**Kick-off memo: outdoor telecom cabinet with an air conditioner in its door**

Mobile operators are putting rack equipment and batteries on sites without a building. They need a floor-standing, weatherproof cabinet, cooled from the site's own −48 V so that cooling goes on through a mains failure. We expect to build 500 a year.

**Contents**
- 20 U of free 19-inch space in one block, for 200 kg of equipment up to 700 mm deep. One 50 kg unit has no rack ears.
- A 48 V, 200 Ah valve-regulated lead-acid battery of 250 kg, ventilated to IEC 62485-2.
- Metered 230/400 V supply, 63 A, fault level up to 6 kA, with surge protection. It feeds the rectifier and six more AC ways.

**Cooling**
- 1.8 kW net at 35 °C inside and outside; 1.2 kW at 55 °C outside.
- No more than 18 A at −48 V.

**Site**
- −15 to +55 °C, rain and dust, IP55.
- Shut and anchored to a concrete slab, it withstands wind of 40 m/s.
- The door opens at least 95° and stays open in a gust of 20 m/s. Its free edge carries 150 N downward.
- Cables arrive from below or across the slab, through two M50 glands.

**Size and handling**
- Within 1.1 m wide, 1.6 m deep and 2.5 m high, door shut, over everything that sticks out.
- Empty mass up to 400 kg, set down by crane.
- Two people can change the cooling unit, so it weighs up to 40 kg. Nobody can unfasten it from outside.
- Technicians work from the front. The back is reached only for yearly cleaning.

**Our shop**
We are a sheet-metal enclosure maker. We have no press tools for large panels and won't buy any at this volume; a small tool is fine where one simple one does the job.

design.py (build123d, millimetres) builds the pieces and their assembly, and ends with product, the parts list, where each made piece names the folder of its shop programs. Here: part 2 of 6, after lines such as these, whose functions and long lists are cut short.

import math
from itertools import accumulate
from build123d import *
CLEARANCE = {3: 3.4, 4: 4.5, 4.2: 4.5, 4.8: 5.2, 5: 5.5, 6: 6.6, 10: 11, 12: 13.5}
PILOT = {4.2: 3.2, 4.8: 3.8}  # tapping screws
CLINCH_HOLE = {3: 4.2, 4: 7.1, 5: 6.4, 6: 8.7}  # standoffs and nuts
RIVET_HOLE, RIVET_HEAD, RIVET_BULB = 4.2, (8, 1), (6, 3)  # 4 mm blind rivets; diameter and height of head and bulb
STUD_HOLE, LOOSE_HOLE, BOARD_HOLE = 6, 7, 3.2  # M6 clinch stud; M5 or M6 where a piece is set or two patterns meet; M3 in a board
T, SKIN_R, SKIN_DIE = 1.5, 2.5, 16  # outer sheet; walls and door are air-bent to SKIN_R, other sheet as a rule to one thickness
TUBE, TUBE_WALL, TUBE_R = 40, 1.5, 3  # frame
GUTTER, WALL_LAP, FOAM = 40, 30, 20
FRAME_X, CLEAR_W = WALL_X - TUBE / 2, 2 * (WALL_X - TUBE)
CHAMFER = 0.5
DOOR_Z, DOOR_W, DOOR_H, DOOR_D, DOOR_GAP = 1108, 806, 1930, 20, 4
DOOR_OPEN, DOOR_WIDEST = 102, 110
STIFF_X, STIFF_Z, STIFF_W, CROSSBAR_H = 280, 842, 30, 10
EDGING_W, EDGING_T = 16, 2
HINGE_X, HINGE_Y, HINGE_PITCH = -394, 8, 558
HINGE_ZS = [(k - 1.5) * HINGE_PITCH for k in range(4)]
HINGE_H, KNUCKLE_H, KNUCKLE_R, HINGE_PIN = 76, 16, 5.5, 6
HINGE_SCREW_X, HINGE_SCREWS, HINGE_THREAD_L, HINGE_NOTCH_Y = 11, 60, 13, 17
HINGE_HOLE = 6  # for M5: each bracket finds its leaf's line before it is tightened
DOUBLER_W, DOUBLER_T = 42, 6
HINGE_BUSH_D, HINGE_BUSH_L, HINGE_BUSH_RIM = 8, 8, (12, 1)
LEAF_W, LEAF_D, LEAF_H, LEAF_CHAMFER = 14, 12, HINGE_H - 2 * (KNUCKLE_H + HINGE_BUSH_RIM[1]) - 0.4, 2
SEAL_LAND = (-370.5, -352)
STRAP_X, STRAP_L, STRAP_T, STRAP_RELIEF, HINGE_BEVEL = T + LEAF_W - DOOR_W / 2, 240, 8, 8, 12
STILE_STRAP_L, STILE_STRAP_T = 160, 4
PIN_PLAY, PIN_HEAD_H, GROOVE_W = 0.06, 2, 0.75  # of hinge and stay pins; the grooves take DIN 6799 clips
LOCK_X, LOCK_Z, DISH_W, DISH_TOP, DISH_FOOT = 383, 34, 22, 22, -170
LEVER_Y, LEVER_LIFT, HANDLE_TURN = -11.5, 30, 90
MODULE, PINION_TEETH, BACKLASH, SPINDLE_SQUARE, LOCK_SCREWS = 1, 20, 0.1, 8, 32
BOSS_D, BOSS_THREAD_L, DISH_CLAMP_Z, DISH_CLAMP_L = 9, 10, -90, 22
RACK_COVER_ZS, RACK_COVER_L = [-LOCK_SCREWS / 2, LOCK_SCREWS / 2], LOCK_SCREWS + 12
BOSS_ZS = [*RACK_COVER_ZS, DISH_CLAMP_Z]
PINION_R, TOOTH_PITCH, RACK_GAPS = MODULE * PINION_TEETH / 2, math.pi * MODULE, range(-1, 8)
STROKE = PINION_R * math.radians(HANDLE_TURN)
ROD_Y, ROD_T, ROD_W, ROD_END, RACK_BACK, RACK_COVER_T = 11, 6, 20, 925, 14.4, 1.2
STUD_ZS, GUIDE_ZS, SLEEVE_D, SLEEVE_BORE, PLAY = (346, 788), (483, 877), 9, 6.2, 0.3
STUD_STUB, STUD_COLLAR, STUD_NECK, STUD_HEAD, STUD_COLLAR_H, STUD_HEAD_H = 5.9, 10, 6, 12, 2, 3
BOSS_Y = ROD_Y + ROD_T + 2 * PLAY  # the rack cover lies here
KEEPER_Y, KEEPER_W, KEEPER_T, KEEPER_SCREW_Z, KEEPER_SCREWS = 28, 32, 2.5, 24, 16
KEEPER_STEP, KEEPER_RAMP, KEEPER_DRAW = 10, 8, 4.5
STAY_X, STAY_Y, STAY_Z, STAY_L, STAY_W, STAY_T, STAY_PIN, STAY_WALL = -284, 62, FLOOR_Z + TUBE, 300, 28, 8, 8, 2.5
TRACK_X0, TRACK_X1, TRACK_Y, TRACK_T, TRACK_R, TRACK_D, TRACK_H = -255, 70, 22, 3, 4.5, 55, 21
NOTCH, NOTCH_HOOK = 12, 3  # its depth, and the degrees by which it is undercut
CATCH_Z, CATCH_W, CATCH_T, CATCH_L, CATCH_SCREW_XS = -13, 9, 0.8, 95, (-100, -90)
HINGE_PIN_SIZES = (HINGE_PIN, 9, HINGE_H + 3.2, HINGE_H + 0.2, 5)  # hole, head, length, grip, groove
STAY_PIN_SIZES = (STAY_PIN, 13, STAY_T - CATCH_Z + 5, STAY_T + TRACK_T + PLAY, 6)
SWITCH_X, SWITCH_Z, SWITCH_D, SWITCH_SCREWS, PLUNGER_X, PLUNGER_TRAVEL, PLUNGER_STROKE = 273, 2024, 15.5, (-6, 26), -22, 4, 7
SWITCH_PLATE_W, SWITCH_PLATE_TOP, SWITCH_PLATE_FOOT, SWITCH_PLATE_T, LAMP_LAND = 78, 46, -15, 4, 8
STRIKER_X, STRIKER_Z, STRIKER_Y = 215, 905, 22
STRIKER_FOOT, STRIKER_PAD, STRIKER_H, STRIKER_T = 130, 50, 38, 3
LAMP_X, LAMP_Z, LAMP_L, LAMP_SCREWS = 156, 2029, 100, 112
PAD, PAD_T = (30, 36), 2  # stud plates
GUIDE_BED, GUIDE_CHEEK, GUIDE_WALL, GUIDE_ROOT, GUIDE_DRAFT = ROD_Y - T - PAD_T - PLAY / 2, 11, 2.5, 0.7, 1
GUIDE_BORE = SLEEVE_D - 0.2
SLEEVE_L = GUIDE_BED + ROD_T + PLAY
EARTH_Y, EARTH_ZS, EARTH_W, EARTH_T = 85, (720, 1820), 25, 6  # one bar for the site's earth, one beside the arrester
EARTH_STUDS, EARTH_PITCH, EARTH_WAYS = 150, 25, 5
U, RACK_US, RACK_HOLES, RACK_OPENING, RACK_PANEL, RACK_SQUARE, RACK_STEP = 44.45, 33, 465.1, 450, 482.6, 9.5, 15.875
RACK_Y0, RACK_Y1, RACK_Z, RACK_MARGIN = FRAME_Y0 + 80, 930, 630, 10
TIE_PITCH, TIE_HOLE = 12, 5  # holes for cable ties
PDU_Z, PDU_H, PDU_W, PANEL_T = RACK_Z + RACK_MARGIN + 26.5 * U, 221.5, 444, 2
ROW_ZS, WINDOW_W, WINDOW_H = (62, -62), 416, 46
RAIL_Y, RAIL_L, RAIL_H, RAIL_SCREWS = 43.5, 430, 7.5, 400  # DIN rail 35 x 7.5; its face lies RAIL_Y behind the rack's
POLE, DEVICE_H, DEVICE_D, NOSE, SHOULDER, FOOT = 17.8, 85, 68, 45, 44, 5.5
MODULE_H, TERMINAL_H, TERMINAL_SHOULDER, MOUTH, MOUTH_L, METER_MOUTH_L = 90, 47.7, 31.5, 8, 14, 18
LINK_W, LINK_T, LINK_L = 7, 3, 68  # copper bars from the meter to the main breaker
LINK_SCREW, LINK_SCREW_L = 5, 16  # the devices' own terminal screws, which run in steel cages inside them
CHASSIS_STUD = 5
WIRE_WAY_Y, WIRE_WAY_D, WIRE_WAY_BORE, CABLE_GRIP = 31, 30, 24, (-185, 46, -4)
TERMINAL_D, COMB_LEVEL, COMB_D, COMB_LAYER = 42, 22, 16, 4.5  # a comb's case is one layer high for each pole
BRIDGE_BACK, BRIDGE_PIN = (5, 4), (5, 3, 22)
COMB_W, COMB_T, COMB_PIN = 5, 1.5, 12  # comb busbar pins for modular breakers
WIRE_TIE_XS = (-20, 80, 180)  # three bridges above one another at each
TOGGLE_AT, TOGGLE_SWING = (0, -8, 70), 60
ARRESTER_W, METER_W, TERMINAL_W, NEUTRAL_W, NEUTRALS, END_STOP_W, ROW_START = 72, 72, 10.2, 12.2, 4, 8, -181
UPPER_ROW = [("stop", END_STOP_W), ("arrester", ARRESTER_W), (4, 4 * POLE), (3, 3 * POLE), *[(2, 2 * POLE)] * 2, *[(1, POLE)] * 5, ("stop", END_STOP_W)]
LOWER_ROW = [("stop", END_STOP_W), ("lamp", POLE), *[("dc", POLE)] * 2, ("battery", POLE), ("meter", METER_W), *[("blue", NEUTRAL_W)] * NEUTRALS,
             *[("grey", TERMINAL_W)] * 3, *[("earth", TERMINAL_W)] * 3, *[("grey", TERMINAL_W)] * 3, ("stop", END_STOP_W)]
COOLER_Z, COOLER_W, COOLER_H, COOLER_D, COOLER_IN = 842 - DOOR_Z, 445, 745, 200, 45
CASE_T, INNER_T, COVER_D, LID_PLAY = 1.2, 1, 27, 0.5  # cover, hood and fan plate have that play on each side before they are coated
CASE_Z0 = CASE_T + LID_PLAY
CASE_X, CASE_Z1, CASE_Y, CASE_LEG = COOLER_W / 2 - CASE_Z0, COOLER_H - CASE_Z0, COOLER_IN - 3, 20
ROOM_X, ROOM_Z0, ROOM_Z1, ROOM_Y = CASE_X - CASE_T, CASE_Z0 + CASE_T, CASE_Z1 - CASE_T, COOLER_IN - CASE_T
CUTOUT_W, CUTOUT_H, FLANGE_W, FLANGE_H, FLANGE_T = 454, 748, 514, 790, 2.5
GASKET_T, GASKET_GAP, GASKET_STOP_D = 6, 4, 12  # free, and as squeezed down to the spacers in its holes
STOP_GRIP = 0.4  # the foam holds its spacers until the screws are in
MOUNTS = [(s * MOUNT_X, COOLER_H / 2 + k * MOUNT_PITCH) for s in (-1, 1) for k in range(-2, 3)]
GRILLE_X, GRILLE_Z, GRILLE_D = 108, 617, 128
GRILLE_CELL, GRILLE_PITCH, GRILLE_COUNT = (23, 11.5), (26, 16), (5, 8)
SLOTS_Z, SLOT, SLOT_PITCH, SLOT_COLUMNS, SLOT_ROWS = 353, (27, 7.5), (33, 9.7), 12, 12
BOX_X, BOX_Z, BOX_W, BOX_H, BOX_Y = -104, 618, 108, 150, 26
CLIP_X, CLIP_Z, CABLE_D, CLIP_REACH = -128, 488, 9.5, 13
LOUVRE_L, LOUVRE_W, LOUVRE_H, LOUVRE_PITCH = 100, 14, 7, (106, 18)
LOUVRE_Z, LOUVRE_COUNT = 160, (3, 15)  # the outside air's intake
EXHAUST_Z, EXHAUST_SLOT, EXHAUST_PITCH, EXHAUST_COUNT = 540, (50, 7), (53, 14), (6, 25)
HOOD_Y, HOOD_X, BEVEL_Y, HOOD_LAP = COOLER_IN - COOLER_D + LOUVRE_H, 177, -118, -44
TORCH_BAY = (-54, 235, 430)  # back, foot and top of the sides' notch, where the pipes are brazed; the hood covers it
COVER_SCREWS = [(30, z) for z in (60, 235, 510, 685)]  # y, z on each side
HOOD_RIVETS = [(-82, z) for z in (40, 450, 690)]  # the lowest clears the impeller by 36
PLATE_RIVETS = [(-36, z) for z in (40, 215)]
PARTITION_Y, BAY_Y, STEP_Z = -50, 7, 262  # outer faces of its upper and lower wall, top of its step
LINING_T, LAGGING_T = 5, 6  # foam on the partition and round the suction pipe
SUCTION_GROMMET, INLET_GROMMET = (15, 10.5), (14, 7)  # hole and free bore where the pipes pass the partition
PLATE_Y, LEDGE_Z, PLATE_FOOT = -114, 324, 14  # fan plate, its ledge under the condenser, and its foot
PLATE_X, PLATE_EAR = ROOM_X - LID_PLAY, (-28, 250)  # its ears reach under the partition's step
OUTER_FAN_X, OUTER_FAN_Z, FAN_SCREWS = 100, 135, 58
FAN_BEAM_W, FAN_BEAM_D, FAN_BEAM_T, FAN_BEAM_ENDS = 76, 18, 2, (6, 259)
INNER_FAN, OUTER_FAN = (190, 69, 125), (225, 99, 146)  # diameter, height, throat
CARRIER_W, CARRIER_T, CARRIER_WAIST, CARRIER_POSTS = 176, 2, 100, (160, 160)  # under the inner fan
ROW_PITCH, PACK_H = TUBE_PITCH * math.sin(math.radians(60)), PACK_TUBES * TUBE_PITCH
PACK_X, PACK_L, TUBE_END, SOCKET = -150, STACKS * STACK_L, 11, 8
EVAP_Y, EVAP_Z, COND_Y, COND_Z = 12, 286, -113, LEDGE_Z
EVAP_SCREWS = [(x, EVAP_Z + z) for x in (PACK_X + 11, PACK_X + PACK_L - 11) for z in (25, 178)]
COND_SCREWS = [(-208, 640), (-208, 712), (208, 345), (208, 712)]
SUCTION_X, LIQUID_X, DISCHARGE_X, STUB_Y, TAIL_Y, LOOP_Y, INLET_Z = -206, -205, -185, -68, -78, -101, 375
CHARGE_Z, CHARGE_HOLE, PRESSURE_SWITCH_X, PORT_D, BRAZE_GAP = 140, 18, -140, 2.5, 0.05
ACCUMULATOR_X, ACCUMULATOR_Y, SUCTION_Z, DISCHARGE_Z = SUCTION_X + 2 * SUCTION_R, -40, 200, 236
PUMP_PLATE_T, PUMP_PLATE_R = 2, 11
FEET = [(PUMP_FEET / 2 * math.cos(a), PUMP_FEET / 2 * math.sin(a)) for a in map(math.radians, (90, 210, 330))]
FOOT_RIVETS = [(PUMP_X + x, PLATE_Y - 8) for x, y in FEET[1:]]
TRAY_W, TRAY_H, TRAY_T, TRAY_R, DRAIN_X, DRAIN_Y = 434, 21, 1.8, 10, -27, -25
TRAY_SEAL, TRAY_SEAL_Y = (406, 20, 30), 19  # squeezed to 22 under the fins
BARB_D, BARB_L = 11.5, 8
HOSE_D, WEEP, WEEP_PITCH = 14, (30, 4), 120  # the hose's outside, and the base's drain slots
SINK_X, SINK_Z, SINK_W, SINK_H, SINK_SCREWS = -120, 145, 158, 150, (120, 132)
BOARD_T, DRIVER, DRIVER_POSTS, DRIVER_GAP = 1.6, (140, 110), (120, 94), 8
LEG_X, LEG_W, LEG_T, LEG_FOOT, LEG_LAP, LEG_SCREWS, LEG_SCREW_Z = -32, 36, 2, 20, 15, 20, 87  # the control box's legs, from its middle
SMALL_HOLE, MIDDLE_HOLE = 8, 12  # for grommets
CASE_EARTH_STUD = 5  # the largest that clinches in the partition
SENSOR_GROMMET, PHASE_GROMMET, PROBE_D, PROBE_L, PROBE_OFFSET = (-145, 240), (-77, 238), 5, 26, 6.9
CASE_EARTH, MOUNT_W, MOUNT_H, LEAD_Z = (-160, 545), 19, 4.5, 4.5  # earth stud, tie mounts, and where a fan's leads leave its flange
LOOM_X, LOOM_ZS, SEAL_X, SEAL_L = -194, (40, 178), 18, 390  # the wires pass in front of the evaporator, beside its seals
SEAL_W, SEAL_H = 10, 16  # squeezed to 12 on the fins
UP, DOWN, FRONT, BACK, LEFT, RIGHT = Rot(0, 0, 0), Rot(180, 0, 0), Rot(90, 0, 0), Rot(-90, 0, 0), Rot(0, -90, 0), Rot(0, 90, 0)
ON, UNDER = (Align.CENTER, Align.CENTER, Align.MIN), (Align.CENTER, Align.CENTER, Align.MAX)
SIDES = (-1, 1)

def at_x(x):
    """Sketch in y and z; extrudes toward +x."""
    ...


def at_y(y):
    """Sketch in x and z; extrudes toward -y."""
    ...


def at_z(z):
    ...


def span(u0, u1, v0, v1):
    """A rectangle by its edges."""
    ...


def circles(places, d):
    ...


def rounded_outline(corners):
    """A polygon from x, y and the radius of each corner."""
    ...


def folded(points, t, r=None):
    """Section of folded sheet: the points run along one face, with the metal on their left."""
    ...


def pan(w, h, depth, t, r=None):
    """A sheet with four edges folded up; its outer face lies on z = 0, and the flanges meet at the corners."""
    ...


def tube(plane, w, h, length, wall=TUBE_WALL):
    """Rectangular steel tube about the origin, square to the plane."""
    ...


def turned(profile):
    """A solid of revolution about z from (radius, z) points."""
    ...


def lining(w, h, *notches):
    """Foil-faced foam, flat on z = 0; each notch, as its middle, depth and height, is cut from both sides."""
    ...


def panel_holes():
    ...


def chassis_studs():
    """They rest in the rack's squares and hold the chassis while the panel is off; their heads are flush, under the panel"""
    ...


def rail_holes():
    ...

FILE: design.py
def make_breaker_chassis():
    """Open above and below for the wires"""
    right = [(PDU_W / 2 - T, RAIL_Y + RAIL_H), (PDU_W / 2 - T, -T), (RACK_PANEL / 2, -T)]
    with BuildPart() as chassis:
        extrude(folded([(-x, y) for x, y in reversed(right)] + right, T), PDU_H / 2, both=True)
        extrude(Plane.XZ * circles(panel_holes(), LOOSE_HOLE), T, mode=Mode.SUBTRACT)
        extrude(Plane.XZ * circles(chassis_studs(), CHASSIS_STUD), T, mode=Mode.SUBTRACT)
        extrude(at_y(RAIL_Y + RAIL_H + T) * circles(rail_holes(), CLINCH_HOLE[5]), T, mode=Mode.SUBTRACT)
        ties = [(CABLE_GRIP[0], CABLE_GRIP[2] + s * TIE_PITCH / 2) for s in SIDES] + [(x, (k - 1.5) * TIE_PITCH) for x in WIRE_TIE_XS for k in range(4)]
        extrude(at_y(RAIL_Y + RAIL_H + T) * circles(ties, TIE_HOLE), T, mode=Mode.SUBTRACT)
        extrude(at_x(-PDU_W / 2) * circles([(WIRE_WAY_Y, 0)], WIRE_WAY_D), T, mode=Mode.SUBTRACT)
    return chassis.part


def make_breaker_panel():
    with BuildPart() as panel:
        with BuildSketch():
            RectangleRounded(RACK_PANEL, PDU_H, 2)
            with Locations(*[(0, z) for z in ROW_ZS]):
                RectangleRounded(WINDOW_W, WINDOW_H, 1, mode=Mode.SUBTRACT)
            add(circles(panel_holes(), LOOSE_HOLE), mode=Mode.SUBTRACT)
        extrude(amount=PANEL_T)
    return panel.part


def make_din_rail():
    """DIN rail 35 x 7.5; the lips' front face is z = 0."""
    right = [(13.5, -RAIL_H), (13.5, -1), (17.5, -1)]
    with BuildPart() as rail:
        extrude(Plane.YZ * folded([(-y, z) for y, z in reversed(right)] + right, 1, 0.8), RAIL_L / 2, both=True)
        with BuildSketch(at_z(-RAIL_H)):
            with GridLocations(25, 0, 17, 1):
                SlotOverall(15, 5.3)
        extrude(amount=1, mode=Mode.SUBTRACT)
    return rail.part


def mouth_level(shoulder=SHOULDER):
    return FOOT + 0.55 * shoulder


def din_case(w, h=DEVICE_H, d=DEVICE_D, nose=NOSE, shoulder=SHOULDER, poles=1, mouth=MOUTH_L):
    """A modular case with a DIN foot; the rail's face is at z = FOOT. Each pole has a wire mouth and a screw above and below."""
    with BuildPart() as case:
        Box(w, h, shoulder + FOOT, align=ON)
        Box(w, nose, d + FOOT, align=ON)
        Box(w, 32, FOOT, align=ON, mode=Mode.SUBTRACT)
        with Locations((0, 0, FOOT)):
            Box(w, 35.2, 1.2, align=UNDER, mode=Mode.SUBTRACT)
        if poles:
            with Locations((0, 0, mouth_level(shoulder))), GridLocations(w / poles, h, poles, 2):
                Box(min(9, w / poles - 3), 2 * mouth, MOUTH, mode=Mode.SUBTRACT)
            with Locations((0, 0, shoulder + FOOT)), GridLocations(w / poles, (h + nose) / 2, poles, 2):
                Hole(min(3.2, w / 4), 5)
    return case.part


def link_screws(w, h, side):
    """The four terminal screws above (1) or below (-1) a device's nose."""
    return [((k - 1.5) * w / 4, side * (h + NOSE) / 4) for k in range(4)]


def make_breaker(poles, screws=()):
    with BuildPart() as case:
        add(din_case(poles * POLE, poles=poles))
        with Locations(TOGGLE_AT):
            Cylinder(7.1, poles * POLE - 5.8, rotation=(0, 90, 0), mode=Mode.SUBTRACT)
        with Locations((0, 0, COMB_LEVEL)), GridLocations(POLE, DEVICE_H, poles, 2):
            Box(COMB_W + 0.4, 2 * COMB_PIN + 1, COMB_T, align=ON, mode=Mode.SUBTRACT)  # each screw also clamps a comb's pin, behind its wire
        if screws:
            extrude(at_z(mouth_level()) * circles(screws, LINK_SCREW), SHOULDER / 2, mode=Mode.SUBTRACT)
    return case.part


def make_toggle(poles):
    with BuildPart() as toggle:
        with BuildSketch(Plane.YZ):
            Circle(7)
            with Locations(Rot(0, 0, TOGGLE_SWING / 2) * Pos(0, 9)):
                RectangleRounded(4.5, 14, 1.5)
        extrude(amount=poles * POLE / 2 - 3, both=True)
    return toggle.part


def make_surge_arrester():
    with BuildPart() as case:
        add(din_case(ARRESTER_W, MODULE_H, 66, poles=4))
        with Locations((0, 0, 66 + FOOT)):
            with GridLocations(ARRESTER_W / 4, 0, 3, 1):
                Box(0.6, NOSE, 20, align=UNDER, mode=Mode.SUBTRACT)  # between the plug-in modules
            with GridLocations(ARRESTER_W / 4, 0, 4, 1):
                Box(10, 10, 1, align=UNDER, mode=Mode.SUBTRACT)  # status windows
    return case.part


def make_energy_meter():
    with BuildPart() as case:
        add(din_case(METER_W, MODULE_H, 66, poles=4, mouth=METER_MOUTH_L))
        extrude(at_z(mouth_level()) * circles(link_screws(METER_W, MODULE_H, 1), LINK_SCREW), SHOULDER / 2, mode=Mode.SUBTRACT)
        with Locations((0, 6, 66 + FOOT)):
            Box(48, 18, 1, align=UNDER, mode=Mode.SUBTRACT)
        with Locations((0, -13, 66 + FOOT)), GridLocations(20, 0, 2, 1):
            Cylinder(3, 1.5, align=ON)
    return case.part


def make_meter_link():
    """21 mm2, insulated between its ends. It fills both mouths to within 0.5, so each end passes its screw's axis by 3.5 at least"""
    with BuildPart() as link:
        with BuildSketch():
            RectangleRounded(LINK_W, LINK_L, 1)
        extrude(amount=LINK_T)
    return link.part


def make_rail_terminal(w=TERMINAL_W):
    with BuildPart() as terminal:
        add(din_case(w, TERMINAL_H, TERMINAL_D, 33.4, TERMINAL_SHOULDER))
        with Locations((0, 0, TERMINAL_D + FOOT)):
            Box(w, *BRIDGE_BACK, align=UNDER, mode=Mode.SUBTRACT)
            Box(BRIDGE_PIN[0], BRIDGE_PIN[1] - 0.06, BRIDGE_PIN[2], align=UNDER, mode=Mode.SUBTRACT)  # grips a bridge's pin
    return terminal.part


def make_terminal_bridge(poles, pitch=TERMINAL_W):
    """Plugs into a row of terminals, flush with their tops at z = 0."""
    with BuildPart() as bridge:
        Box(poles * pitch, *BRIDGE_BACK, align=UNDER)
        with GridLocations(pitch, 0, poles, 1):
            Box(*BRIDGE_PIN, align=UNDER)
    return bridge.part


def make_comb_bar(pins, poles=1):
    """Insulated comb busbar; its case lies on the breakers' end at y = 0"""
    with BuildPart() as comb:
        with Locations((0, 0, 2 * COMB_T)):
            Box(pins * POLE - 1, poles * COMB_LAYER, COMB_D, align=(Align.CENTER, Align.MAX, Align.MAX))
        with GridLocations(POLE, 0, pins, 1):
            Box(COMB_W, COMB_PIN, COMB_T, align=(Align.CENTER, Align.MIN, Align.MIN))
    return comb.part


def make_end_stop():
    return din_case(END_STOP_W, 45, 30, 20, 22, poles=0)


def on_rails(kind):
    """The places of the devices of one kind, upper row first, from the left."""
    return [Pos(ROW_START + end - w / 2, RACK_Y0 + RAIL_Y + FOOT, PDU_Z + z) * FRONT for z, row in zip(ROW_ZS, (UPPER_ROW, LOWER_ROW))
            for (name, w), end in zip(row, accumulate(w for _, w in row)) if name == kind]


def switch_plate_holes():
    return [(LAMP_X + s * LAMP_SCREWS / 2, LAMP_Z) for s in SIDES] + [(SWITCH_X + x, SWITCH_Z) for x in SWITCH_SCREWS]


def make_switch_plate():
    """Hangs behind the head; about the switch's middle."""
    with BuildPart() as plate:
        with BuildSketch() as outline:
            add(span(-SWITCH_PLATE_W / 2, SWITCH_PLATE_W / 2, SWITCH_PLATE_FOOT, SWITCH_PLATE_TOP))
            add(span(LAMP_X - LAMP_SCREWS / 2 - LAMP_LAND - SWITCH_X, 0, LAMP_Z - LAMP_LAND - SWITCH_Z, SWITCH_PLATE_TOP))
            fillet(outline.vertices(), 2)
            add(circles([(x - SWITCH_X, z - SWITCH_Z) for x, z in switch_plate_holes()], 4), mode=Mode.SUBTRACT)  # M4
        extrude(amount=SWITCH_PLATE_T)
    return plate.part


def make_lamp():
    with BuildPart() as lamp:
        Box(LAMP_L, 16, 14, align=ON)
        fillet(lamp.edges().filter_by(Axis.X).group_by(Axis.Z)[-1], 6)
        with BuildSketch():
            SlotCenterToCenter(LAMP_SCREWS, 12)
        extrude(amount=3)
        with GridLocations(LAMP_SCREWS, 0, 2, 1):
            Hole(CLEARANCE[4] / 2)
    return lamp.part


def make_door_switch():
    with BuildPart() as case:
        Box(70, 22, SWITCH_D, align=ON)
        fillet(case.edges().filter_by(Axis.Z), 3)
        with Locations(*[(x, 0) for x in SWITCH_SCREWS]):
            Hole(CLEARANCE[4] / 2)
        with Locations((PLUNGER_X, 0, SWITCH_D)):
            Hole(4.05, 6 + PLUNGER_STROKE)
    return case.part


def make_switch_plunger():
    with BuildPart() as plunger:
        Cylinder(4, 14, align=UNDER)
        fillet(plunger.edges().sort_by(Axis.Z)[-1], 2)
    return plunger.part


def make_stud_plate():
    """Takes a clinch stud and is welded on"""
    with BuildPart() as plate:
        with BuildSketch():
            RectangleRounded(*PAD, 3)
            Circle(STUD_HOLE / 2, mode=Mode.SUBTRACT)
        extrude(amount=PAD_T)
    return plate.part


def make_earth_bar():
    with BuildPart() as bar:
        Box(EARTH_W, EARTH_STUDS + EARTH_W, EARTH_T, align=ON)
        with GridLocations(0, EARTH_STUDS, 1, 2):
            Hole(CLEARANCE[6] / 2)
        with GridLocations(0, EARTH_PITCH, 1, EARTH_WAYS):
            Hole(3)  # M6, for lugs
    return bar.part


# ---------------------------------------------------------------- Door, hinges, stay

def make_door():
    with BuildPart() as door:
        with Locations(BACK):
            add(pan(DOOR_W, DOOR_H, DOOR_D, T, SKIN_R))
        with BuildSketch(at_y(T)):
            with Locations((0, COOLER_Z + COOLER_H / 2)):
                RectangleRounded(CUTOUT_W, CUTOUT_H, 2)
            add(circles([(x, COOLER_Z + z) for x, z in MOUNTS], LOOSE_HOLE))
            add(span(LOCK_X - DISH_W / 2, LOCK_X + DISH_W / 2, LOCK_Z + DISH_FOOT, LOCK_Z + DISH_TOP))
        extrude(amount=T, mode=Mode.SUBTRACT)
        with BuildSketch(at_x(-DOOR_W / 2)):  # the flange clears the hinges' arms
            with Locations(*[(0, z) for z in HINGE_ZS]), GridLocations(0, HINGE_H - KNUCKLE_H, 1, 2):
                add(span(HINGE_Y - 1.5, DOOR_D, -KNUCKLE_H / 2 - 1, KNUCKLE_H / 2 + 1))
        extrude(amount=T, mode=Mode.SUBTRACT)
    return door.part


def make_door_stile():
    return tube(Plane.XY, STIFF_W, FOAM, 2 * (STIFF_Z + STIFF_W))


def make_door_rail():
    return tube(Plane.YZ, FOAM, STIFF_W, 2 * STIFF_X)


def make_door_crossbar():
    return tube(Plane.YZ, FOAM, CROSSBAR_H, 2 * STIFF_X)


def crossbar_z(s):
    return COOLER_Z + COOLER_H / 2 + s * (CUTOUT_H / 2 + 1 + CROSSBAR_H / 2)


def door_bay(s):
    """Middle and height of the bay above (1) or below (-1) the cooler."""
    edge = crossbar_z(s) + s * CROSSBAR_H / 2
    return (edge + s * STIFF_Z) / 2, abs(s * STIFF_Z - edge)


def make_upper_door_lining():
    return lining(2 * STIFF_X - 4, door_bay(1)[1] - 4)


def make_lower_door_lining():
    return lining(2 * STIFF_X - 4, door_bay(-1)[1] - 4)


def make_lining_edging():
    """Self-adhesive foam over a crossbar and the lining's cut edge."""
    with BuildPart() as strip:
        Box(2 * STIFF_X, EDGING_W, EDGING_T, align=ON)
    return strip.part


def make_striker():
    with BuildPart() as striker:
        extrude(folded([(-STRIKER_FOOT, T), (0, T), (0, STRIKER_Y - STRIKER_T), (STRIKER_PAD, STRIKER_Y - STRIKER_T)], STRIKER_T), STRIKER_H / 2, both=True)
    return striker.part


def hinge_profile():
    """The bracket's extruded section as x, y and corner radius."""
    foot, back = GUTTER - HINGE_Y, HINGE_SCREW_X + 7
    return [(-KNUCKLE_R, -KNUCKLE_R, KNUCKLE_R - 0.1), (back - HINGE_BEVEL, -KNUCKLE_R, 2), (back, HINGE_BEVEL - KNUCKLE_R, 2),
            (back, foot, 0.5), (4, foot, 0.5), (4, KNUCKLE_R, 2.5), (-KNUCKLE_R, KNUCKLE_R, KNUCKLE_R - 0.1)]


def make_hinge_bracket():
    """About the pin; its foot lies on the gutter's floor."""
    with BuildPart() as bracket:
        extrude(rounded_outline(hinge_profile()), HINGE_H / 2, both=True)
        extrude(span(-KNUCKLE_R, 2 * HINGE_SCREW_X, -KNUCKLE_R, HINGE_NOTCH_Y), HINGE_H / 2 - KNUCKLE_H, both=True, mode=Mode.SUBTRACT)
        Hole(HINGE_PIN / 2)
        extrude(at_y(GUTTER - HINGE_Y) * circles([(HINGE_SCREW_X, s * HINGE_SCREWS / 2) for s in SIDES], 5), HINGE_THREAD_L, mode=Mode.SUBTRACT)  # M5
    return bracket.part


def make_hinge_doubler():
    """Backs the jamb behind a hinge; its edge at x = 0 is welded to the post."""
    with BuildPart() as doubler:
        with BuildSketch():
            with Locations((DOUBLER_W / 2, 0)):
                RectangleRounded(DOUBLER_W, HINGE_H + 2 * DOUBLER_T, 2)
            add(circles([(CLEAR_W / 2 + HINGE_X + HINGE_SCREW_X, s * HINGE_SCREWS / 2) for s in SIDES], HINGE_HOLE), mode=Mode.SUBTRACT)
        extrude(amount=DOUBLER_T)
    return doubler.part


def make_hinge_leaf():
    """Reamed, and then welded into the door's fold on a jig that holds the four bores in line."""
    with BuildPart() as leaf:
        with Locations((T - DOOR_W / 2 - HINGE_X, T - HINGE_Y)):
            Box(LEAF_W, LEAF_D, LEAF_H, align=(Align.MIN, Align.MIN, Align.CENTER))
        chamfer(leaf.edges().filter_by(Axis.Z), LEAF_CHAMFER)
        Hole(HINGE_BUSH_D / 2)
    return leaf.part


def make_hinge_strap():
    """Welded to a leaf at x = 0 and all along the skin, over which it spreads the leaf's load; it is relieved for the bracket's knuckles"""
    with BuildPart() as strap:
        with BuildSketch() as outline:
            add(span(0, SEAL_LAND[0] - STRAP_X, -STRAP_L / 2, STRAP_L / 2))
            fillet(outline.vertices(), 5)
            with GridLocations(0, HINGE_H - KNUCKLE_H, 1, 2):
                RectangleRounded(2 * STRAP_RELIEF, KNUCKLE_H + 3, 2, mode=Mode.SUBTRACT)
        extrude(amount=STRAP_T)
    return strap.part


def make_stile_strap():
    """Takes the lowest hinge's load on from the seal's land, at x = 0, to the stile"""
    with BuildPart() as strap:
        with BuildSketch():
            RectangleRounded(-SEAL_LAND[1] - STIFF_X - STIFF_W, STILE_STRAP_L, 5, align=(Align.MIN, Align.CENTER))
        extrude(amount=STILE_STRAP_T)
    return strap.part


def make_hinge_bush():
    """Pressed into each end of a leaf; its flange stands on z = 0 and bears the door's weight."""
    bore, r, (rim, t) = HINGE_PIN / 2, HINGE_BUSH_D / 2 + 0.03, HINGE_BUSH_RIM
    return turned([(bore, t - HINGE_BUSH_L), (r, t - HINGE_BUSH_L), (r, 0), (rim / 2, 0), (rim / 2, t), (bore, t)])


def headed_pin(hole, head_d, length, grip, groove_d):
    """Its head lies on z = 0; the clip's groove begins at the grip's depth."""
    with BuildPart() as pin:
        Cylinder(head_d / 2, PIN_HEAD_H, align=ON)
        Cylinder((hole - PIN_PLAY) / 2, length, align=UNDER)
        ends = pin.edges().filter_by(GeomType.CIRCLE).sort_by(Axis.Z)
        chamfer([ends[0], ends[-1]], CHAMFER)
        with BuildSketch(at_z(-grip)):
            Circle(hole / 2)
            Circle(groove_d / 2, mode=Mode.SUBTRACT)
        extrude(amount=-GROOVE_W, mode=Mode.SUBTRACT)
    return pin.part


def make_hinge_pin():
    return headed_pin(*HINGE_PIN_SIZES)


def stay_pivot(angle):
    """The stay's fixed pin, in x and y of the door when this is open by the angle."""
    return Vector(HINGE_X, HINGE_Y) + Vector(STAY_X - HINGE_X, STAY_Y - HINGE_Y).rotate(Axis.Z, angle)


def stay_slide(angle):
    """Where its other pin then stands along the door."""
    pivot = stay_pivot(angle)
    return pivot.X + math.sqrt(STAY_L ** 2 - (pivot.Y - TRACK_Y) ** 2)


def make_stay_bracket():
    """A length of square tube over the front floor bearer; about the pivot, on its top."""
    with BuildPart() as bracket:
        with Locations((0, 0, -TUBE / 2)):
            add(tube(Plane.YZ, TUBE, TUBE, TUBE, STAY_WALL))
        Hole(STAY_PIN / 2 + 0.1, STAY_WALL)
    return bracket.part


def make_stay_gusset():
    """Closes one end of the bracket, which keeps it square under the link's pull"""
    with BuildPart() as gusset:
        with BuildSketch() as outline:
            Rectangle(TUBE, TUBE)
            fillet(outline.vertices().group_by(Axis.X)[-1], TUBE_R)  # its foot is square
        extrude(amount=TRACK_T)
    return gusset.part


def make_stay_track():
    """Its slot ends in a hooked notch that holds the door wide open. The wind draws the pin into the notch's round end, 7 past the corner, where it bears with 146 MPa."""
    near, far = stay_slide(DOOR_WIDEST) + 0.1, stay_slide(0) + 3
    lean = math.degrees(math.acos((stay_pivot(DOOR_WIDEST).Y - TRACK_Y) / STAY_L)) - NOTCH_HOOK
    with BuildPart() as track:
        extrude(at_x(TRACK_X0) * folded([(TRACK_D, 0), (T, 0), (T, -TRACK_H)], TRACK_T, TRACK_R), TRACK_X1 - TRACK_X0, dir=(1, 0, 0))
        with BuildSketch() as slot:
            with Locations(((near + far) / 2, TRACK_Y)):
                SlotCenterToCenter(far - near, STAY_PIN + 0.2)
            with Locations(Pos(near, TRACK_Y) * Rot(0, 0, lean) * Pos(NOTCH / 2, 0)):
                SlotCenterToCenter(NOTCH, STAY_PIN + 0.2)
            fillet(slot.vertices().sort_by_distance((near + STAY_PIN / 2, TRACK_Y + STAY_PIN / 2))[0], 1)
        extrude(amount=-TRACK_T, mode=Mode.SUBTRACT)
        extrude(at_y(T + TRACK_T) * circles([(x, CATCH_Z) for x in CATCH_SCREW_XS], 3), TRACK_T, mode=Mode.SUBTRACT)  # M3
    return track.part


def make_stay_link():
    """Its pins are welded in and can't tip. A gust of 22 m/s on the open door puts 3.5 kN through it, 5.5 off centre: 112 MPa at the holes."""
    with BuildPart() as link:
        with BuildSketch():
            with Locations((STAY_L / 2, 0)):
                SlotCenterToCenter(STAY_L, STAY_W)
            add(circles([(0, 0), (STAY_L, 0)], STAY_PIN), mode=Mode.SUBTRACT)
        extrude(amount=STAY_T)
    return link.part


def make_stay_pin():
    """Its tail runs on past the clip, for the catch."""
    return headed_pin(*STAY_PIN_SIZES)


def make_stay_catch():
    """A leaf spring that bears on the pin and pushes it into the track's notch; a push on the link frees it again"""
    root = T + TRACK_T
    knee = Vector(CATCH_SCREW_XS[0] - 6, root)
    to_pin = Vector(stay_slide(DOOR_OPEN), TRACK_Y) - knee
    blade = to_pin.normalized().rotate(Axis.Z, math.degrees(math.asin((STAY_PIN / 2 + CATCH_T - 0.2) / to_pin.length)))
    with BuildPart() as leaf:
        extrude(folded([knee + blade * CATCH_L, knee, (CATCH_SCREW_XS[1] + 5, root)], CATCH_T, 5 * CATCH_T), CATCH_W / 2, both=True)
        extrude(at_y(root + CATCH_T) * circles([(x, 0) for x in CATCH_SCREW_XS], CLEARANCE[3]), CATCH_T, mode=Mode.SUBTRACT)
    return leaf.part


# ---------------------------------------------------------------- Lock

def make_handle_dish():
    """About the spindle, on the door's outer face"""
    with BuildPart() as dish:
        with BuildSketch(Plane.XZ):
            with Locations((0, (DISH_TOP + DISH_FOOT) / 2)):
                RectangleRounded(DISH_W + 8, DISH_TOP - DISH_FOOT + 12, 8)
        extrude(amount=5)
        chamfer(dish.edges().group_by(Axis.Y)[0], 2)
        extrude(Plane.XZ * span(0.2 - DISH_W / 2, DISH_W / 2 - 0.2, DISH_FOOT + 0.2, DISH_TOP - 0.2), PLAY - ROD_Y)
        extrude(at_y(6) * span(-8.3, 8.3, -142, -24), 11, mode=Mode.SUBTRACT)  # the lever's bed
        extrude(at_y(ROD_Y) * circles([(0, 0)], 12.1), ROD_Y + 5, mode=Mode.SUBTRACT)
        bosses = [(0, z) for z in BOSS_ZS]
        extrude(at_y(BOSS_Y) * circles(bosses, BOSS_D), BOSS_THREAD_L)
        extrude(at_y(BOSS_Y) * circles(bosses, 4), BOSS_THREAD_L, mode=Mode.SUBTRACT)  # M4
        with BuildSketch(at_y(-5)):  # key cylinder
            with Locations((0, -156)):
                Circle(8)
                Rectangle(2, 8, mode=Mode.SUBTRACT)
        extrude(amount=2)
    return dish.part


def make_handle_spindle():
    with BuildPart() as spindle:
        extrude(at_y(ROD_Y) * circles([(0, 0)], 12), ROD_Y + 5)
        extrude(at_y(ROD_Y + ROD_T) * span(-SPINDLE_SQUARE / 2, SPINDLE_SQUARE / 2, -SPINDLE_SQUARE / 2, SPINDLE_SQUARE / 2), ROD_T)
        with BuildSketch(Plane.YZ):  # the tongue that the lever is pinned to
            add(span(LEVER_Y, -5, -5, 5))
            add(circles([(LEVER_Y, 0)], 10))
        extrude(amount=3, both=True)
        extrude(Plane.YZ * circles([(LEVER_Y, 0)], 4), 8, both=True)
    return spindle.part


def make_handle_lever():
    """About its pin."""
    with BuildPart() as lever:
        with BuildSketch(Plane.YZ) as side:
            Polygon((-6, 6), (-6, -30), (1, -70), (1, -138), (13, -138), (13, -60), (6, -26), (6, 6), align=None)
            fillet(side.vertices(), 5.9)
            Circle(2.05, mode=Mode.SUBTRACT)
        extrude(amount=8, both=True)
        Box(6.2, 14, 20, mode=Mode.SUBTRACT)
    return lever.part


def pinion_blank(r=PINION_R + MODULE):
    with BuildPart() as blank:
        Cylinder(r, ROD_T, align=ON)
        Box(SPINDLE_SQUARE + 0.1, SPINDLE_SQUARE + 0.1, ROD_T, align=ON, mode=Mode.SUBTRACT)
    return blank.part


def make_lock_pinion():
    base, root, tip = PINION_R * math.cos(math.radians(20)), PINION_R - 1.25 * MODULE, PINION_R + MODULE

    def flank(r, s):
        involute = lambda radius: math.tan(math.acos(base / radius)) - math.acos(base / radius)
        angle = (math.pi * MODULE / 4 - BACKLASH / 2) / PINION_R + involute(PINION_R) - involute(max(r, base))
        return r * math.cos(angle), s * r * math.sin(angle)

    with BuildSketch() as tooth:
        with BuildLine():
            for s in SIDES:
                ThreePointArc(flank(base, s), flank(PINION_R, s), flank(tip, s))
            Line(flank(tip, -1), flank(tip, 1))
            Polyline(flank(base, -1), flank(root - 0.5, -1), flank(root - 0.5, 1), flank(base, 1))
        make_face()
    with BuildPart() as pinion:
        add(pinion_blank(root))
        extrude([place * tooth.face() for place in PolarLocations(0, PINION_TEETH)], ROD_T, dir=(0, 0, 1))
    return pinion.part


def rod_blank(s):
    """The upper (1) or lower (-1) rod as thrown, flat, along y from the pinion's axis."""
    start, end, tip = s * LOCK_Z, (RACK_GAPS[0] - 1.5) * TOOTH_PITCH, PINION_R - MODULE
    with BuildPart() as blank:
        with BuildSketch():
            Polygon((tip, end), (RACK_BACK, end), (RACK_BACK, 56), (ROD_W / 2, 66), (ROD_W / 2, ROD_END - start), (-ROD_W / 2, ROD_END - start),
                    (-ROD_W / 2, 52), (tip, 40), align=None)
            with Locations(*[(0, z - start + STROKE / 2) for z in GUIDE_ZS]):  # the slots' ends stop the stroke
                SlotCenterToCenter(STROKE - PLAY, SLEEVE_D + PLAY, rotation=90, mode=Mode.SUBTRACT)
            add(circles([(0, z - start) for z in STUD_ZS], 6), mode=Mode.SUBTRACT)
            if s < 0:
                with Locations((0, STROKE / 2 - DISH_CLAMP_Z)):  # the dish clamp's boss passes here
                    SlotCenterToCenter(STROKE + 2, BOSS_D + 2 * PLAY, rotation=90, mode=Mode.SUBTRACT)
        extrude(amount=ROD_T)
    return blank.part


def lock_rod(s):
    tip, root, gap, lean = PINION_R - MODULE, PINION_R + 1.25 * MODULE, TOOTH_PITCH / 4 + BACKLASH / 2, math.tan(math.radians(20))
    with BuildPart() as rod:
        add(rod_blank(s))
        with BuildSketch():
            with Locations(*[(0, k * TOOTH_PITCH) for k in RACK_GAPS]):
                Polygon((tip, -gap - MODULE * lean), (root, 1.25 * MODULE * lean - gap), (root, gap - 1.25 * MODULE * lean), (tip, gap + MODULE * lean), align=None)
        extrude(amount=ROD_T, mode=Mode.SUBTRACT)
    return rod.part


def make_upper_lock_rod():
    return lock_rod(1)


def make_lower_lock_rod():
    return lock_rod(-1)


def make_lock_stud():
    """A mushroom that slides behind the keeper's fork; its collar lies on the rod at z = 0."""
    neck = KEEPER_Y - ROD_Y - ROD_T
    with BuildPart() as stud:
        with Locations((0, 0, neck)):
            Cylinder(STUD_HEAD / 2, STUD_HEAD_H, align=ON)
        chamfer(stud.edges().sort_by(Axis.Z)[0], (STUD_HEAD - STUD_COLLAR) / 2)
        chamfer(stud.edges().sort_by(Axis.Z)[-1], CHAMFER)
        Cylinder(STUD_NECK / 2, neck, align=ON)
        Cylinder(STUD_COLLAR / 2, STUD_COLLAR_H, align=ON)
        Cylinder(STUD_STUB / 2, ROD_T, align=UNDER)
    return stud.part


def make_rod_guide():
    """The rod slides on its bed between two cheeks; it is cored out from the stud plate's side."""
    with BuildPart() as guide:
        with BuildSketch():
            RectangleRounded(*PAD, 3)
        extrude(amount=GUIDE_BED, taper=GUIDE_DRAFT)
        with BuildSketch(at_z(GUIDE_BED)):
            with GridLocations(ROD_W + 2 * GUIDE_ROOT + GUIDE_WALL, 0, 2, 1):
                RectangleRounded(GUIDE_WALL, PAD[1] - 4, 1)
        extrude(amount=GUIDE_CHEEK, taper=GUIDE_DRAFT)
        bed = guide.faces().filter_by(Plane.XY).sort_by(Axis.Z)[1]
        fillet([edge for wire in bed.inner_wires() for edge in wire.edges()], GUIDE_ROOT)
        with BuildSketch():
            RectangleRounded(PAD[0] - 2 * GUIDE_WALL, PAD[1] - 2 * GUIDE_WALL, 1.5)
        extrude(amount=GUIDE_BED - GUIDE_WALL, taper=GUIDE_DRAFT, mode=Mode.SUBTRACT)
        with BuildSketch():
            Circle(SLEEVE_D / 2 + GUIDE_WALL)
        extrude(amount=GUIDE_BED - GUIDE_WALL, taper=-GUIDE_DRAFT)
        fillet(guide.faces().filter_by(Plane.XY).filter_by_position(Axis.Z, 1, GUIDE_BED - 1).edges(), GUIDE_ROOT)
        Hole(GUIDE_BORE / 2)  # grips the sleeve, above a drafted lead-in
        Cone(SLEEVE_D / 2 + 0.3, GUIDE_BORE / 2, GUIDE_BED - 4.5, align=ON, mode=Mode.SUBTRACT)
    return guide.part


def make_guide_sleeve():
    """Takes the nut's force, leaves the rod its play, and ends its stroke"""
    with BuildPart() as sleeve:
        Cylinder(SLEEVE_D / 2, SLEEVE_L, align=ON)
        chamfer(sleeve.edges().filter_by(GeomType.CIRCLE), CHAMFER / 2)
        Hole(SLEEVE_BORE / 2)
    return sleeve.part


def dish_saddle(length, screw_zs):
    """A channel over dish and rods; its legs bear on the door."""
    x, y = RACK_BACK + PLAY + RACK_COVER_T, BOSS_Y + RACK_COVER_T
    with BuildPart() as saddle:
        extrude(folded([(x, T), (x, y), (-x, y), (-x, T)], RACK_COVER_T), length / 2, both=True)
        extrude(at_y(y) * circles([(0, z) for z in screw_zs], CLEARANCE[4]), RACK_COVER_T, mode=Mode.SUBTRACT)
    return saddle.part


def make_rack_cover():
    """Keeps the racks in mesh and clamps the dish to the door."""
    return dish_saddle(RACK_COVER_L, RACK_COVER_ZS)


def make_dish_clamp():
    """Holds the dish's lower half against a pull on the lever."""
    return dish_saddle(DISH_CLAMP_L, [0])


def make_keeper():
    """About the thrown stud, on the gutter's floor. The fork's tips are ramps that draw the door in; wide holes let it be set to the stud."""
    fork = KEEPER_Y - GUTTER
    with BuildPart() as keeper:
        line = [(fork - KEEPER_DRAW, -KEEPER_RAMP), (fork, 0), (fork, KEEPER_STEP), (0, KEEPER_STEP), (0, KEEPER_SCREW_Z + KEEPER_SCREWS / 2)]
        extrude(Plane.YZ * folded(line, KEEPER_T), KEEPER_W / 2, both=True)
        with BuildSketch(Plane.XZ):
            with Locations((0, -KEEPER_STEP)):
                SlotCenterToCenter(2 * KEEPER_STEP + 1, STUD_NECK + 1, rotation=90)
            add(circles([(s * KEEPER_SCREWS / 2, KEEPER_SCREW_Z) for s in SIDES], LOOSE_HOLE))
        extrude(amount=GUTTER, mode=Mode.SUBTRACT)
    return keeper.part

# ---------------------------------------------------------------- Cooler: case and air ways

def hood_line(inset):
    """The hood in plan, from one side round to the other, inset from its outer face."""
    x = COOLER_W / 2
    bevel = math.atan2(BEVEL_Y - HOOD_Y, x - HOOD_X)
    right = [(HOOD_X - inset * math.tan(bevel / 2), HOOD_Y + inset), (x - inset, BEVEL_Y + inset * math.tan(math.pi / 4 - bevel / 2)), (x - inset, HOOD_LAP)]
    return [(-x, y) for x, y in reversed(right)] + right


def case_end():
    """Top or base: a shallow channel, its outer face on z = 0, with a tongue that closes the hood."""
    with BuildPart() as end:
        extrude(at_y(CASE_Y) * folded([(-CASE_X, CASE_LEG), (-CASE_X, 0), (CASE_X, 0), (CASE_X, CASE_LEG)], CASE_T), CASE_Y - BEVEL_Y - 2, dir=(0, -1, 0))
        with BuildSketch():
            Polygon(*hood_line(CASE_T + PLAY), align=None)
            add(span(2 * CASE_T - CASE_X, CASE_X - 2 * CASE_T, HOOD_Y, 0), mode=Mode.INTERSECT)
        extrude(amount=CASE_T)
    return end.part


def make_case_top():
    return case_end()


def make_case_base():
    with BuildPart() as base:
        add(case_end())
        with BuildSketch():
            add(circles([(DRAIN_X, DRAIN_Y)], HOSE_D + 0.2))
            add(circles(FOOT_RIVETS, RIVET_HOLE))
            with Locations((0, (HOOD_Y + PLATE_Y) / 2), (0, PLATE_Y + 8)), GridLocations(WEEP_PITCH, 0, 3, 1):
                SlotOverall(*WEEP)  # rain runs out here
        extrude(amount=CASE_T, mode=Mode.SUBTRACT)
    return base.part


def make_compressor_plate():
    """Thick enough to clinch the compressor's studs; it is spot welded on the base"""
    with BuildPart() as plate:
        with BuildSketch():
            Polygon(*FEET, align=None)
            offset(amount=PUMP_PLATE_R)
            add(circles(FEET, STUD_HOLE), mode=Mode.SUBTRACT)
        extrude(amount=PUMP_PLATE_T)
    return plate.part


def make_case_side():
    with BuildPart() as side:
        with BuildSketch(Plane.YZ):
            add(span(BEVEL_Y + 2, CASE_Y, CASE_Z0 + CASE_LEG, CASE_Z1 - CASE_LEG))
            add(span(BEVEL_Y, *TORCH_BAY), mode=Mode.SUBTRACT)
            add(circles(COVER_SCREWS, PILOT[4.2]), mode=Mode.SUBTRACT)
            add(circles(HOOD_RIVETS + PLATE_RIVETS, RIVET_HOLE), mode=Mode.SUBTRACT)
        extrude(amount=CASE_T / 2, both=True)
    return side.part


def mounting_frame(w, h, t, hole):
    with BuildPart() as frame:
        with BuildSketch():
            RectangleRounded(FLANGE_W, FLANGE_H, 6)
            RectangleRounded(w, h, 2, mode=Mode.SUBTRACT)
            add(circles([(x, z - COOLER_H / 2) for x, z in MOUNTS], hole), mode=Mode.SUBTRACT)
        extrude(amount=t)
    return frame.part


def make_cooler_flange():
    return mounting_frame(2 * CASE_X + PLAY, CASE_Z1 - CASE_Z0 + PLAY, FLANGE_T, CLINCH_HOLE[6])


def make_cooler_gasket():
    return mounting_frame(CUTOUT_W, CUTOUT_H, GASKET_T, GASKET_STOP_D - STOP_GRIP)


def fan_holes(x, z):
    return [(x + p.position.X, z + p.position.Y) for p in PolarLocations(FAN_SCREWS / 2, 4, 45).local_locations]


def corners(x, z, size):
    return [(x + a * size[0] / 2, z + b * size[1] / 2) for a in SIDES for b in SIDES]


def leg_screws():
    return [(BOX_X + s * (LEG_X + a * LEG_SCREWS / 2), BOX_Z + s * LEG_SCREW_Z) for s in SIDES for a in SIDES]


def make_partition():
    """Parts cabinet air (+y) from outside air; the tray stands on its step, the driver in the bay under it."""
    line = [(PARTITION_Y - 12, ROOM_Z1 - INNER_T), (PARTITION_Y, ROOM_Z1 - INNER_T), (PARTITION_Y, STEP_Z - INNER_T), (BAY_Y, STEP_Z - INNER_T), (BAY_Y, ROOM_Z0), (BAY_Y + 13, ROOM_Z0)]
    with BuildPart() as wall:
        extrude(Plane.YZ * folded(line, INNER_T), ROOM_X, both=True)
        with Locations(*[(s * ROOM_X, 0, z) for s in SIDES for z in (ROOM_Z0, ROOM_Z1)]):
            Box(3 * INNER_T, COOLER_D, 5 * INNER_T, mode=Mode.SUBTRACT)  # clears the case's bends
        with BuildSketch(at_y(PARTITION_Y + INNER_T)):
            add(circles(corners(GRILLE_X, GRILLE_Z, CARRIER_POSTS) + leg_screws(), CLINCH_HOLE[4]))
            add(circles(EVAP_SCREWS, CLEARANCE[4.2]))
            add(circles(COND_SCREWS, PILOT[4.2]))
            add(circles([(SUCTION_X, coil_end(EVAP_Y, EVAP_Z, -1)[2])], SUCTION_GROMMET[0]))
            add(circles([(LIQUID_X, INLET_Z)], INLET_GROMMET[0]))
            add(circles([CASE_EARTH], CASE_EARTH_STUD))
        extrude(amount=INNER_T, mode=Mode.SUBTRACT)
        with BuildSketch(at_y(BAY_Y + INNER_T)):
            with Locations((SINK_X, SINK_Z)):
                RectangleRounded(*DRIVER, 4)
            add(circles(fan_holes(OUTER_FAN_X, OUTER_FAN_Z) + corners(SINK_X, SINK_Z, SINK_SCREWS), CLEARANCE[4]))
            add(circles([PHASE_GROMMET], MIDDLE_HOLE))
            add(circles([SENSOR_GROMMET, (OUTER_FAN_X, OUTER_FAN_Z)], SMALL_HOLE))
        extrude(amount=INNER_T, mode=Mode.SUBTRACT)
        extrude(at_z(STEP_Z) * circles([(DRAIN_X, DRAIN_Y)], BARB_D + 0.5), -INNER_T, mode=Mode.SUBTRACT)
    return wall.part


def make_partition_lining():
    top = EVAP_Z + PACK_H + 2
    with BuildPart() as foam:
        with BuildSketch():
            add(span(PACK_X + 21, PACK_X + PACK_L - 21, EVAP_Z, top))
            add(span(-200, 200, top, ROOM_Z1 - 4))
            add(circles([(GRILLE_X, GRILLE_Z)], 80), mode=Mode.SUBTRACT)
            add(circles(corners(GRILLE_X, GRILLE_Z, CARRIER_POSTS) + leg_screws(), SMALL_HOLE), mode=Mode.SUBTRACT)
            add(span(-20, GRILLE_X, GRILLE_Z - 12, GRILLE_Z + 12), mode=Mode.SUBTRACT)  # the fan's leads lie here
            add(span(-ROOM_X, CASE_EARTH[0] + 30, top, CASE_EARTH[1] + 25), mode=Mode.SUBTRACT)  # the earth stud and the supply's tie mount stand here
        extrude(amount=LINING_T)
    return foam.part


def make_cooler_cover():
    with BuildSketch() as grille:
        with GridLocations(*GRILLE_PITCH, *GRILLE_COUNT):
            Rectangle(*GRILLE_CELL)
        Circle(GRILLE_D / 2, mode=Mode.INTERSECT)
    with BuildPart() as cover:
        with Locations(Pos(0, COOLER_IN, COOLER_H / 2) * FRONT):
            add(pan(COOLER_W, COOLER_H, COVER_D, CASE_T))
        extrude(Plane.YZ * circles(COVER_SCREWS, CLEARANCE[4.2]), COOLER_W / 2, both=True, mode=Mode.SUBTRACT)
        with BuildSketch(at_y(COOLER_IN)):
            with Locations((BOX_X, BOX_Z)):
                RectangleRounded(BOX_W - 4, BOX_H - 4, 3)
            add(circles([(CLIP_X + CLIP_REACH, CLIP_Z)], PILOT[4.2]))
            with Locations((GRILLE_X, GRILLE_Z)):
                add([cell for cell in grille.faces() if cell.area > 40])
            with Locations((0, SLOTS_Z)), GridLocations(*SLOT_PITCH, SLOT_COLUMNS, SLOT_ROWS):
                Rectangle(*SLOT)
        extrude(amount=CASE_T, mode=Mode.SUBTRACT)
    return cover.part


def make_air_seal():
    """Keeps the air from passing a coil by"""
    with BuildPart() as strip:
        Box(SEAL_L, SEAL_W, SEAL_H, align=ON)
    return strip.part


def make_tray_seal():
    """Stands in the tray and shuts the way under the evaporator, so that the fins' leaving edge drips freely; the water runs round its ends"""
    with BuildPart() as strip:
        Box(*TRAY_SEAL, align=ON)
    return strip.part


def louvre():
    """The bulge of one louvre on a face at y = 0; it opens downward."""
    with BuildPart() as bulge:
        with BuildSketch(Plane.YZ):
            Polygon((0, -LOUVRE_W / 2), (0, LOUVRE_W / 2), (-LOUVRE_H, -LOUVRE_W / 2), align=None)
        extrude(amount=LOUVRE_L / 2, both=True)
        with BuildSketch():
            Polygon((-LOUVRE_L / 2, 0), (LOUVRE_H - LOUVRE_L / 2, -LOUVRE_H), (LOUVRE_L / 2 - LOUVRE_H, -LOUVRE_H), (LOUVRE_L / 2, 0), align=None)
        extrude(amount=LOUVRE_W / 2, both=True, mode=Mode.INTERSECT)
    return bulge.part


def louvres():
    return [(place.position.X, LOUVRE_Z + place.position.Y) for place in GridLocations(*LOUVRE_PITCH, *LOUVRE_COUNT).local_locations]


def hood_shell():
    with BuildPart() as shell:
        extrude(at_z(CASE_Z0) * folded(hood_line(0), CASE_T), CASE_Z1 - CASE_Z0, dir=(0, 0, 1))
        extrude(Plane.YZ * circles(HOOD_RIVETS, RIVET_HOLE), COOLER_W / 2, both=True, mode=Mode.SUBTRACT)
    return shell.part


def make_cooler_hood():
    """Air comes in from below through louvres; it leaves through plain slots, straight outward and away from them"""
    with BuildPart() as hood:
        add(hood_shell())
        with BuildSketch(at_y(HOOD_Y + CASE_T)):
            with Locations((0, EXHAUST_Z)), GridLocations(*EXHAUST_PITCH, *EXHAUST_COUNT):
                SlotOverall(*EXHAUST_SLOT)
        extrude(amount=CASE_T, mode=Mode.SUBTRACT)
        with Locations(*[(x, HOOD_Y, z) for x, z in louvres()]):
            add(louvre())
        with Locations(*[(x, HOOD_Y + CASE_T, z) for x, z in louvres()]):
            add(louvre(), mode=Mode.SUBTRACT)
    return hood.part


def make_fan_plate():
    """Carries the outer fan's inlet ring; its ledge parts intake from exhaust, and its foot holds up the base under the compressor."""
    face, low, top = PLATE_Y - INNER_T, ROOM_Z0 + 4 * INNER_T, LEDGE_Z - 4 * INNER_T
    with BuildPart() as plate:
        for y, z in ((PARTITION_Y - 4, top), PLATE_EAR):
            extrude(at_z(low) * folded([(-PLATE_X, y), (-PLATE_X, face), (PLATE_X, face), (PLATE_X, y)], INNER_T), z - low, dir=(0, 0, 1))
        extrude(Plane.YZ * folded([(PLATE_Y - PLATE_FOOT, ROOM_Z0), (PLATE_Y, ROOM_Z0), (PLATE_Y, low)], INNER_T), PLATE_X - 2 * INNER_T, both=True)
        extrude(Plane.YZ * folded([(PLATE_Y, top), (PLATE_Y, LEDGE_Z), (HOOD_Y + 2, LEDGE_Z)], INNER_T), PLATE_X - 2 * INNER_T, both=True)
        with BuildSketch():
            Polygon(*hood_line(CASE_T + PLAY), (ROOM_X, 0), (-ROOM_X, 0), align=None)
        extrude(amount=LEDGE_Z, mode=Mode.INTERSECT)
        extrude(at_y(PLATE_Y) * circles([(OUTER_FAN_X, OUTER_FAN_Z)], OUTER_FAN[2] + 26), INNER_T, mode=Mode.SUBTRACT)
        extrude(at_y(PLATE_Y) * circles([(ACCUMULATOR_X, CHARGE_Z)], CHARGE_HOLE), INNER_T, mode=Mode.SUBTRACT)
        extrude(at_z(ROOM_Z0) * circles(FOOT_RIVETS, RIVET_HOLE), INNER_T, mode=Mode.SUBTRACT)
        extrude(Plane.YZ * circles(PLATE_RIVETS, RIVET_HOLE), ROOM_X, both=True, mode=Mode.SUBTRACT)
        extrude(Plane.YZ * circles(HOOD_RIVETS[:1], RIVET_BULB[0] + 2), ROOM_X, both=True, mode=Mode.SUBTRACT)  # clears the hood's lowest rivet
    return plate.part


def make_fan_carrier():
    """The inner fan comes out on it from the cabinet's side; its screws stand clear of the impeller"""
    with BuildPart() as carrier:
        with BuildSketch() as outline:
            Rectangle(CARRIER_W, CARRIER_W)
            with GridLocations(2 * CARRIER_WAIST, 0, 2, 1):
                Circle(CARRIER_WAIST / 2, mode=Mode.SUBTRACT)
            fillet(outline.vertices(), 6)
            add(circles(corners(0, 0, CARRIER_POSTS) + fan_holes(0, 0), CLEARANCE[4]), mode=Mode.SUBTRACT)
        extrude(amount=CARRIER_T)
    return carrier.part


def make_fan_beam():
    """A channel from fold to fold of the partition, behind the outer fan: this runs at 45 Hz, and rocks on it at 125"""
    x, (foot, top) = FAN_BEAM_W / 2, FAN_BEAM_ENDS
    with BuildPart() as beam:
        extrude(at_z(foot) * folded([(-x, FAN_BEAM_D), (-x, 0), (x, 0), (x, FAN_BEAM_D)], FAN_BEAM_T), top - foot, dir=(0, 0, 1))
        with BuildSketch(at_y(FAN_BEAM_T)):
            add(circles(fan_holes(0, OUTER_FAN_Z), CLEARANCE[4]))
            add(circles([(0, OUTER_FAN_Z)], 2 * SMALL_HOLE))
        extrude(amount=FAN_BEAM_T, mode=Mode.SUBTRACT)
    return beam.part
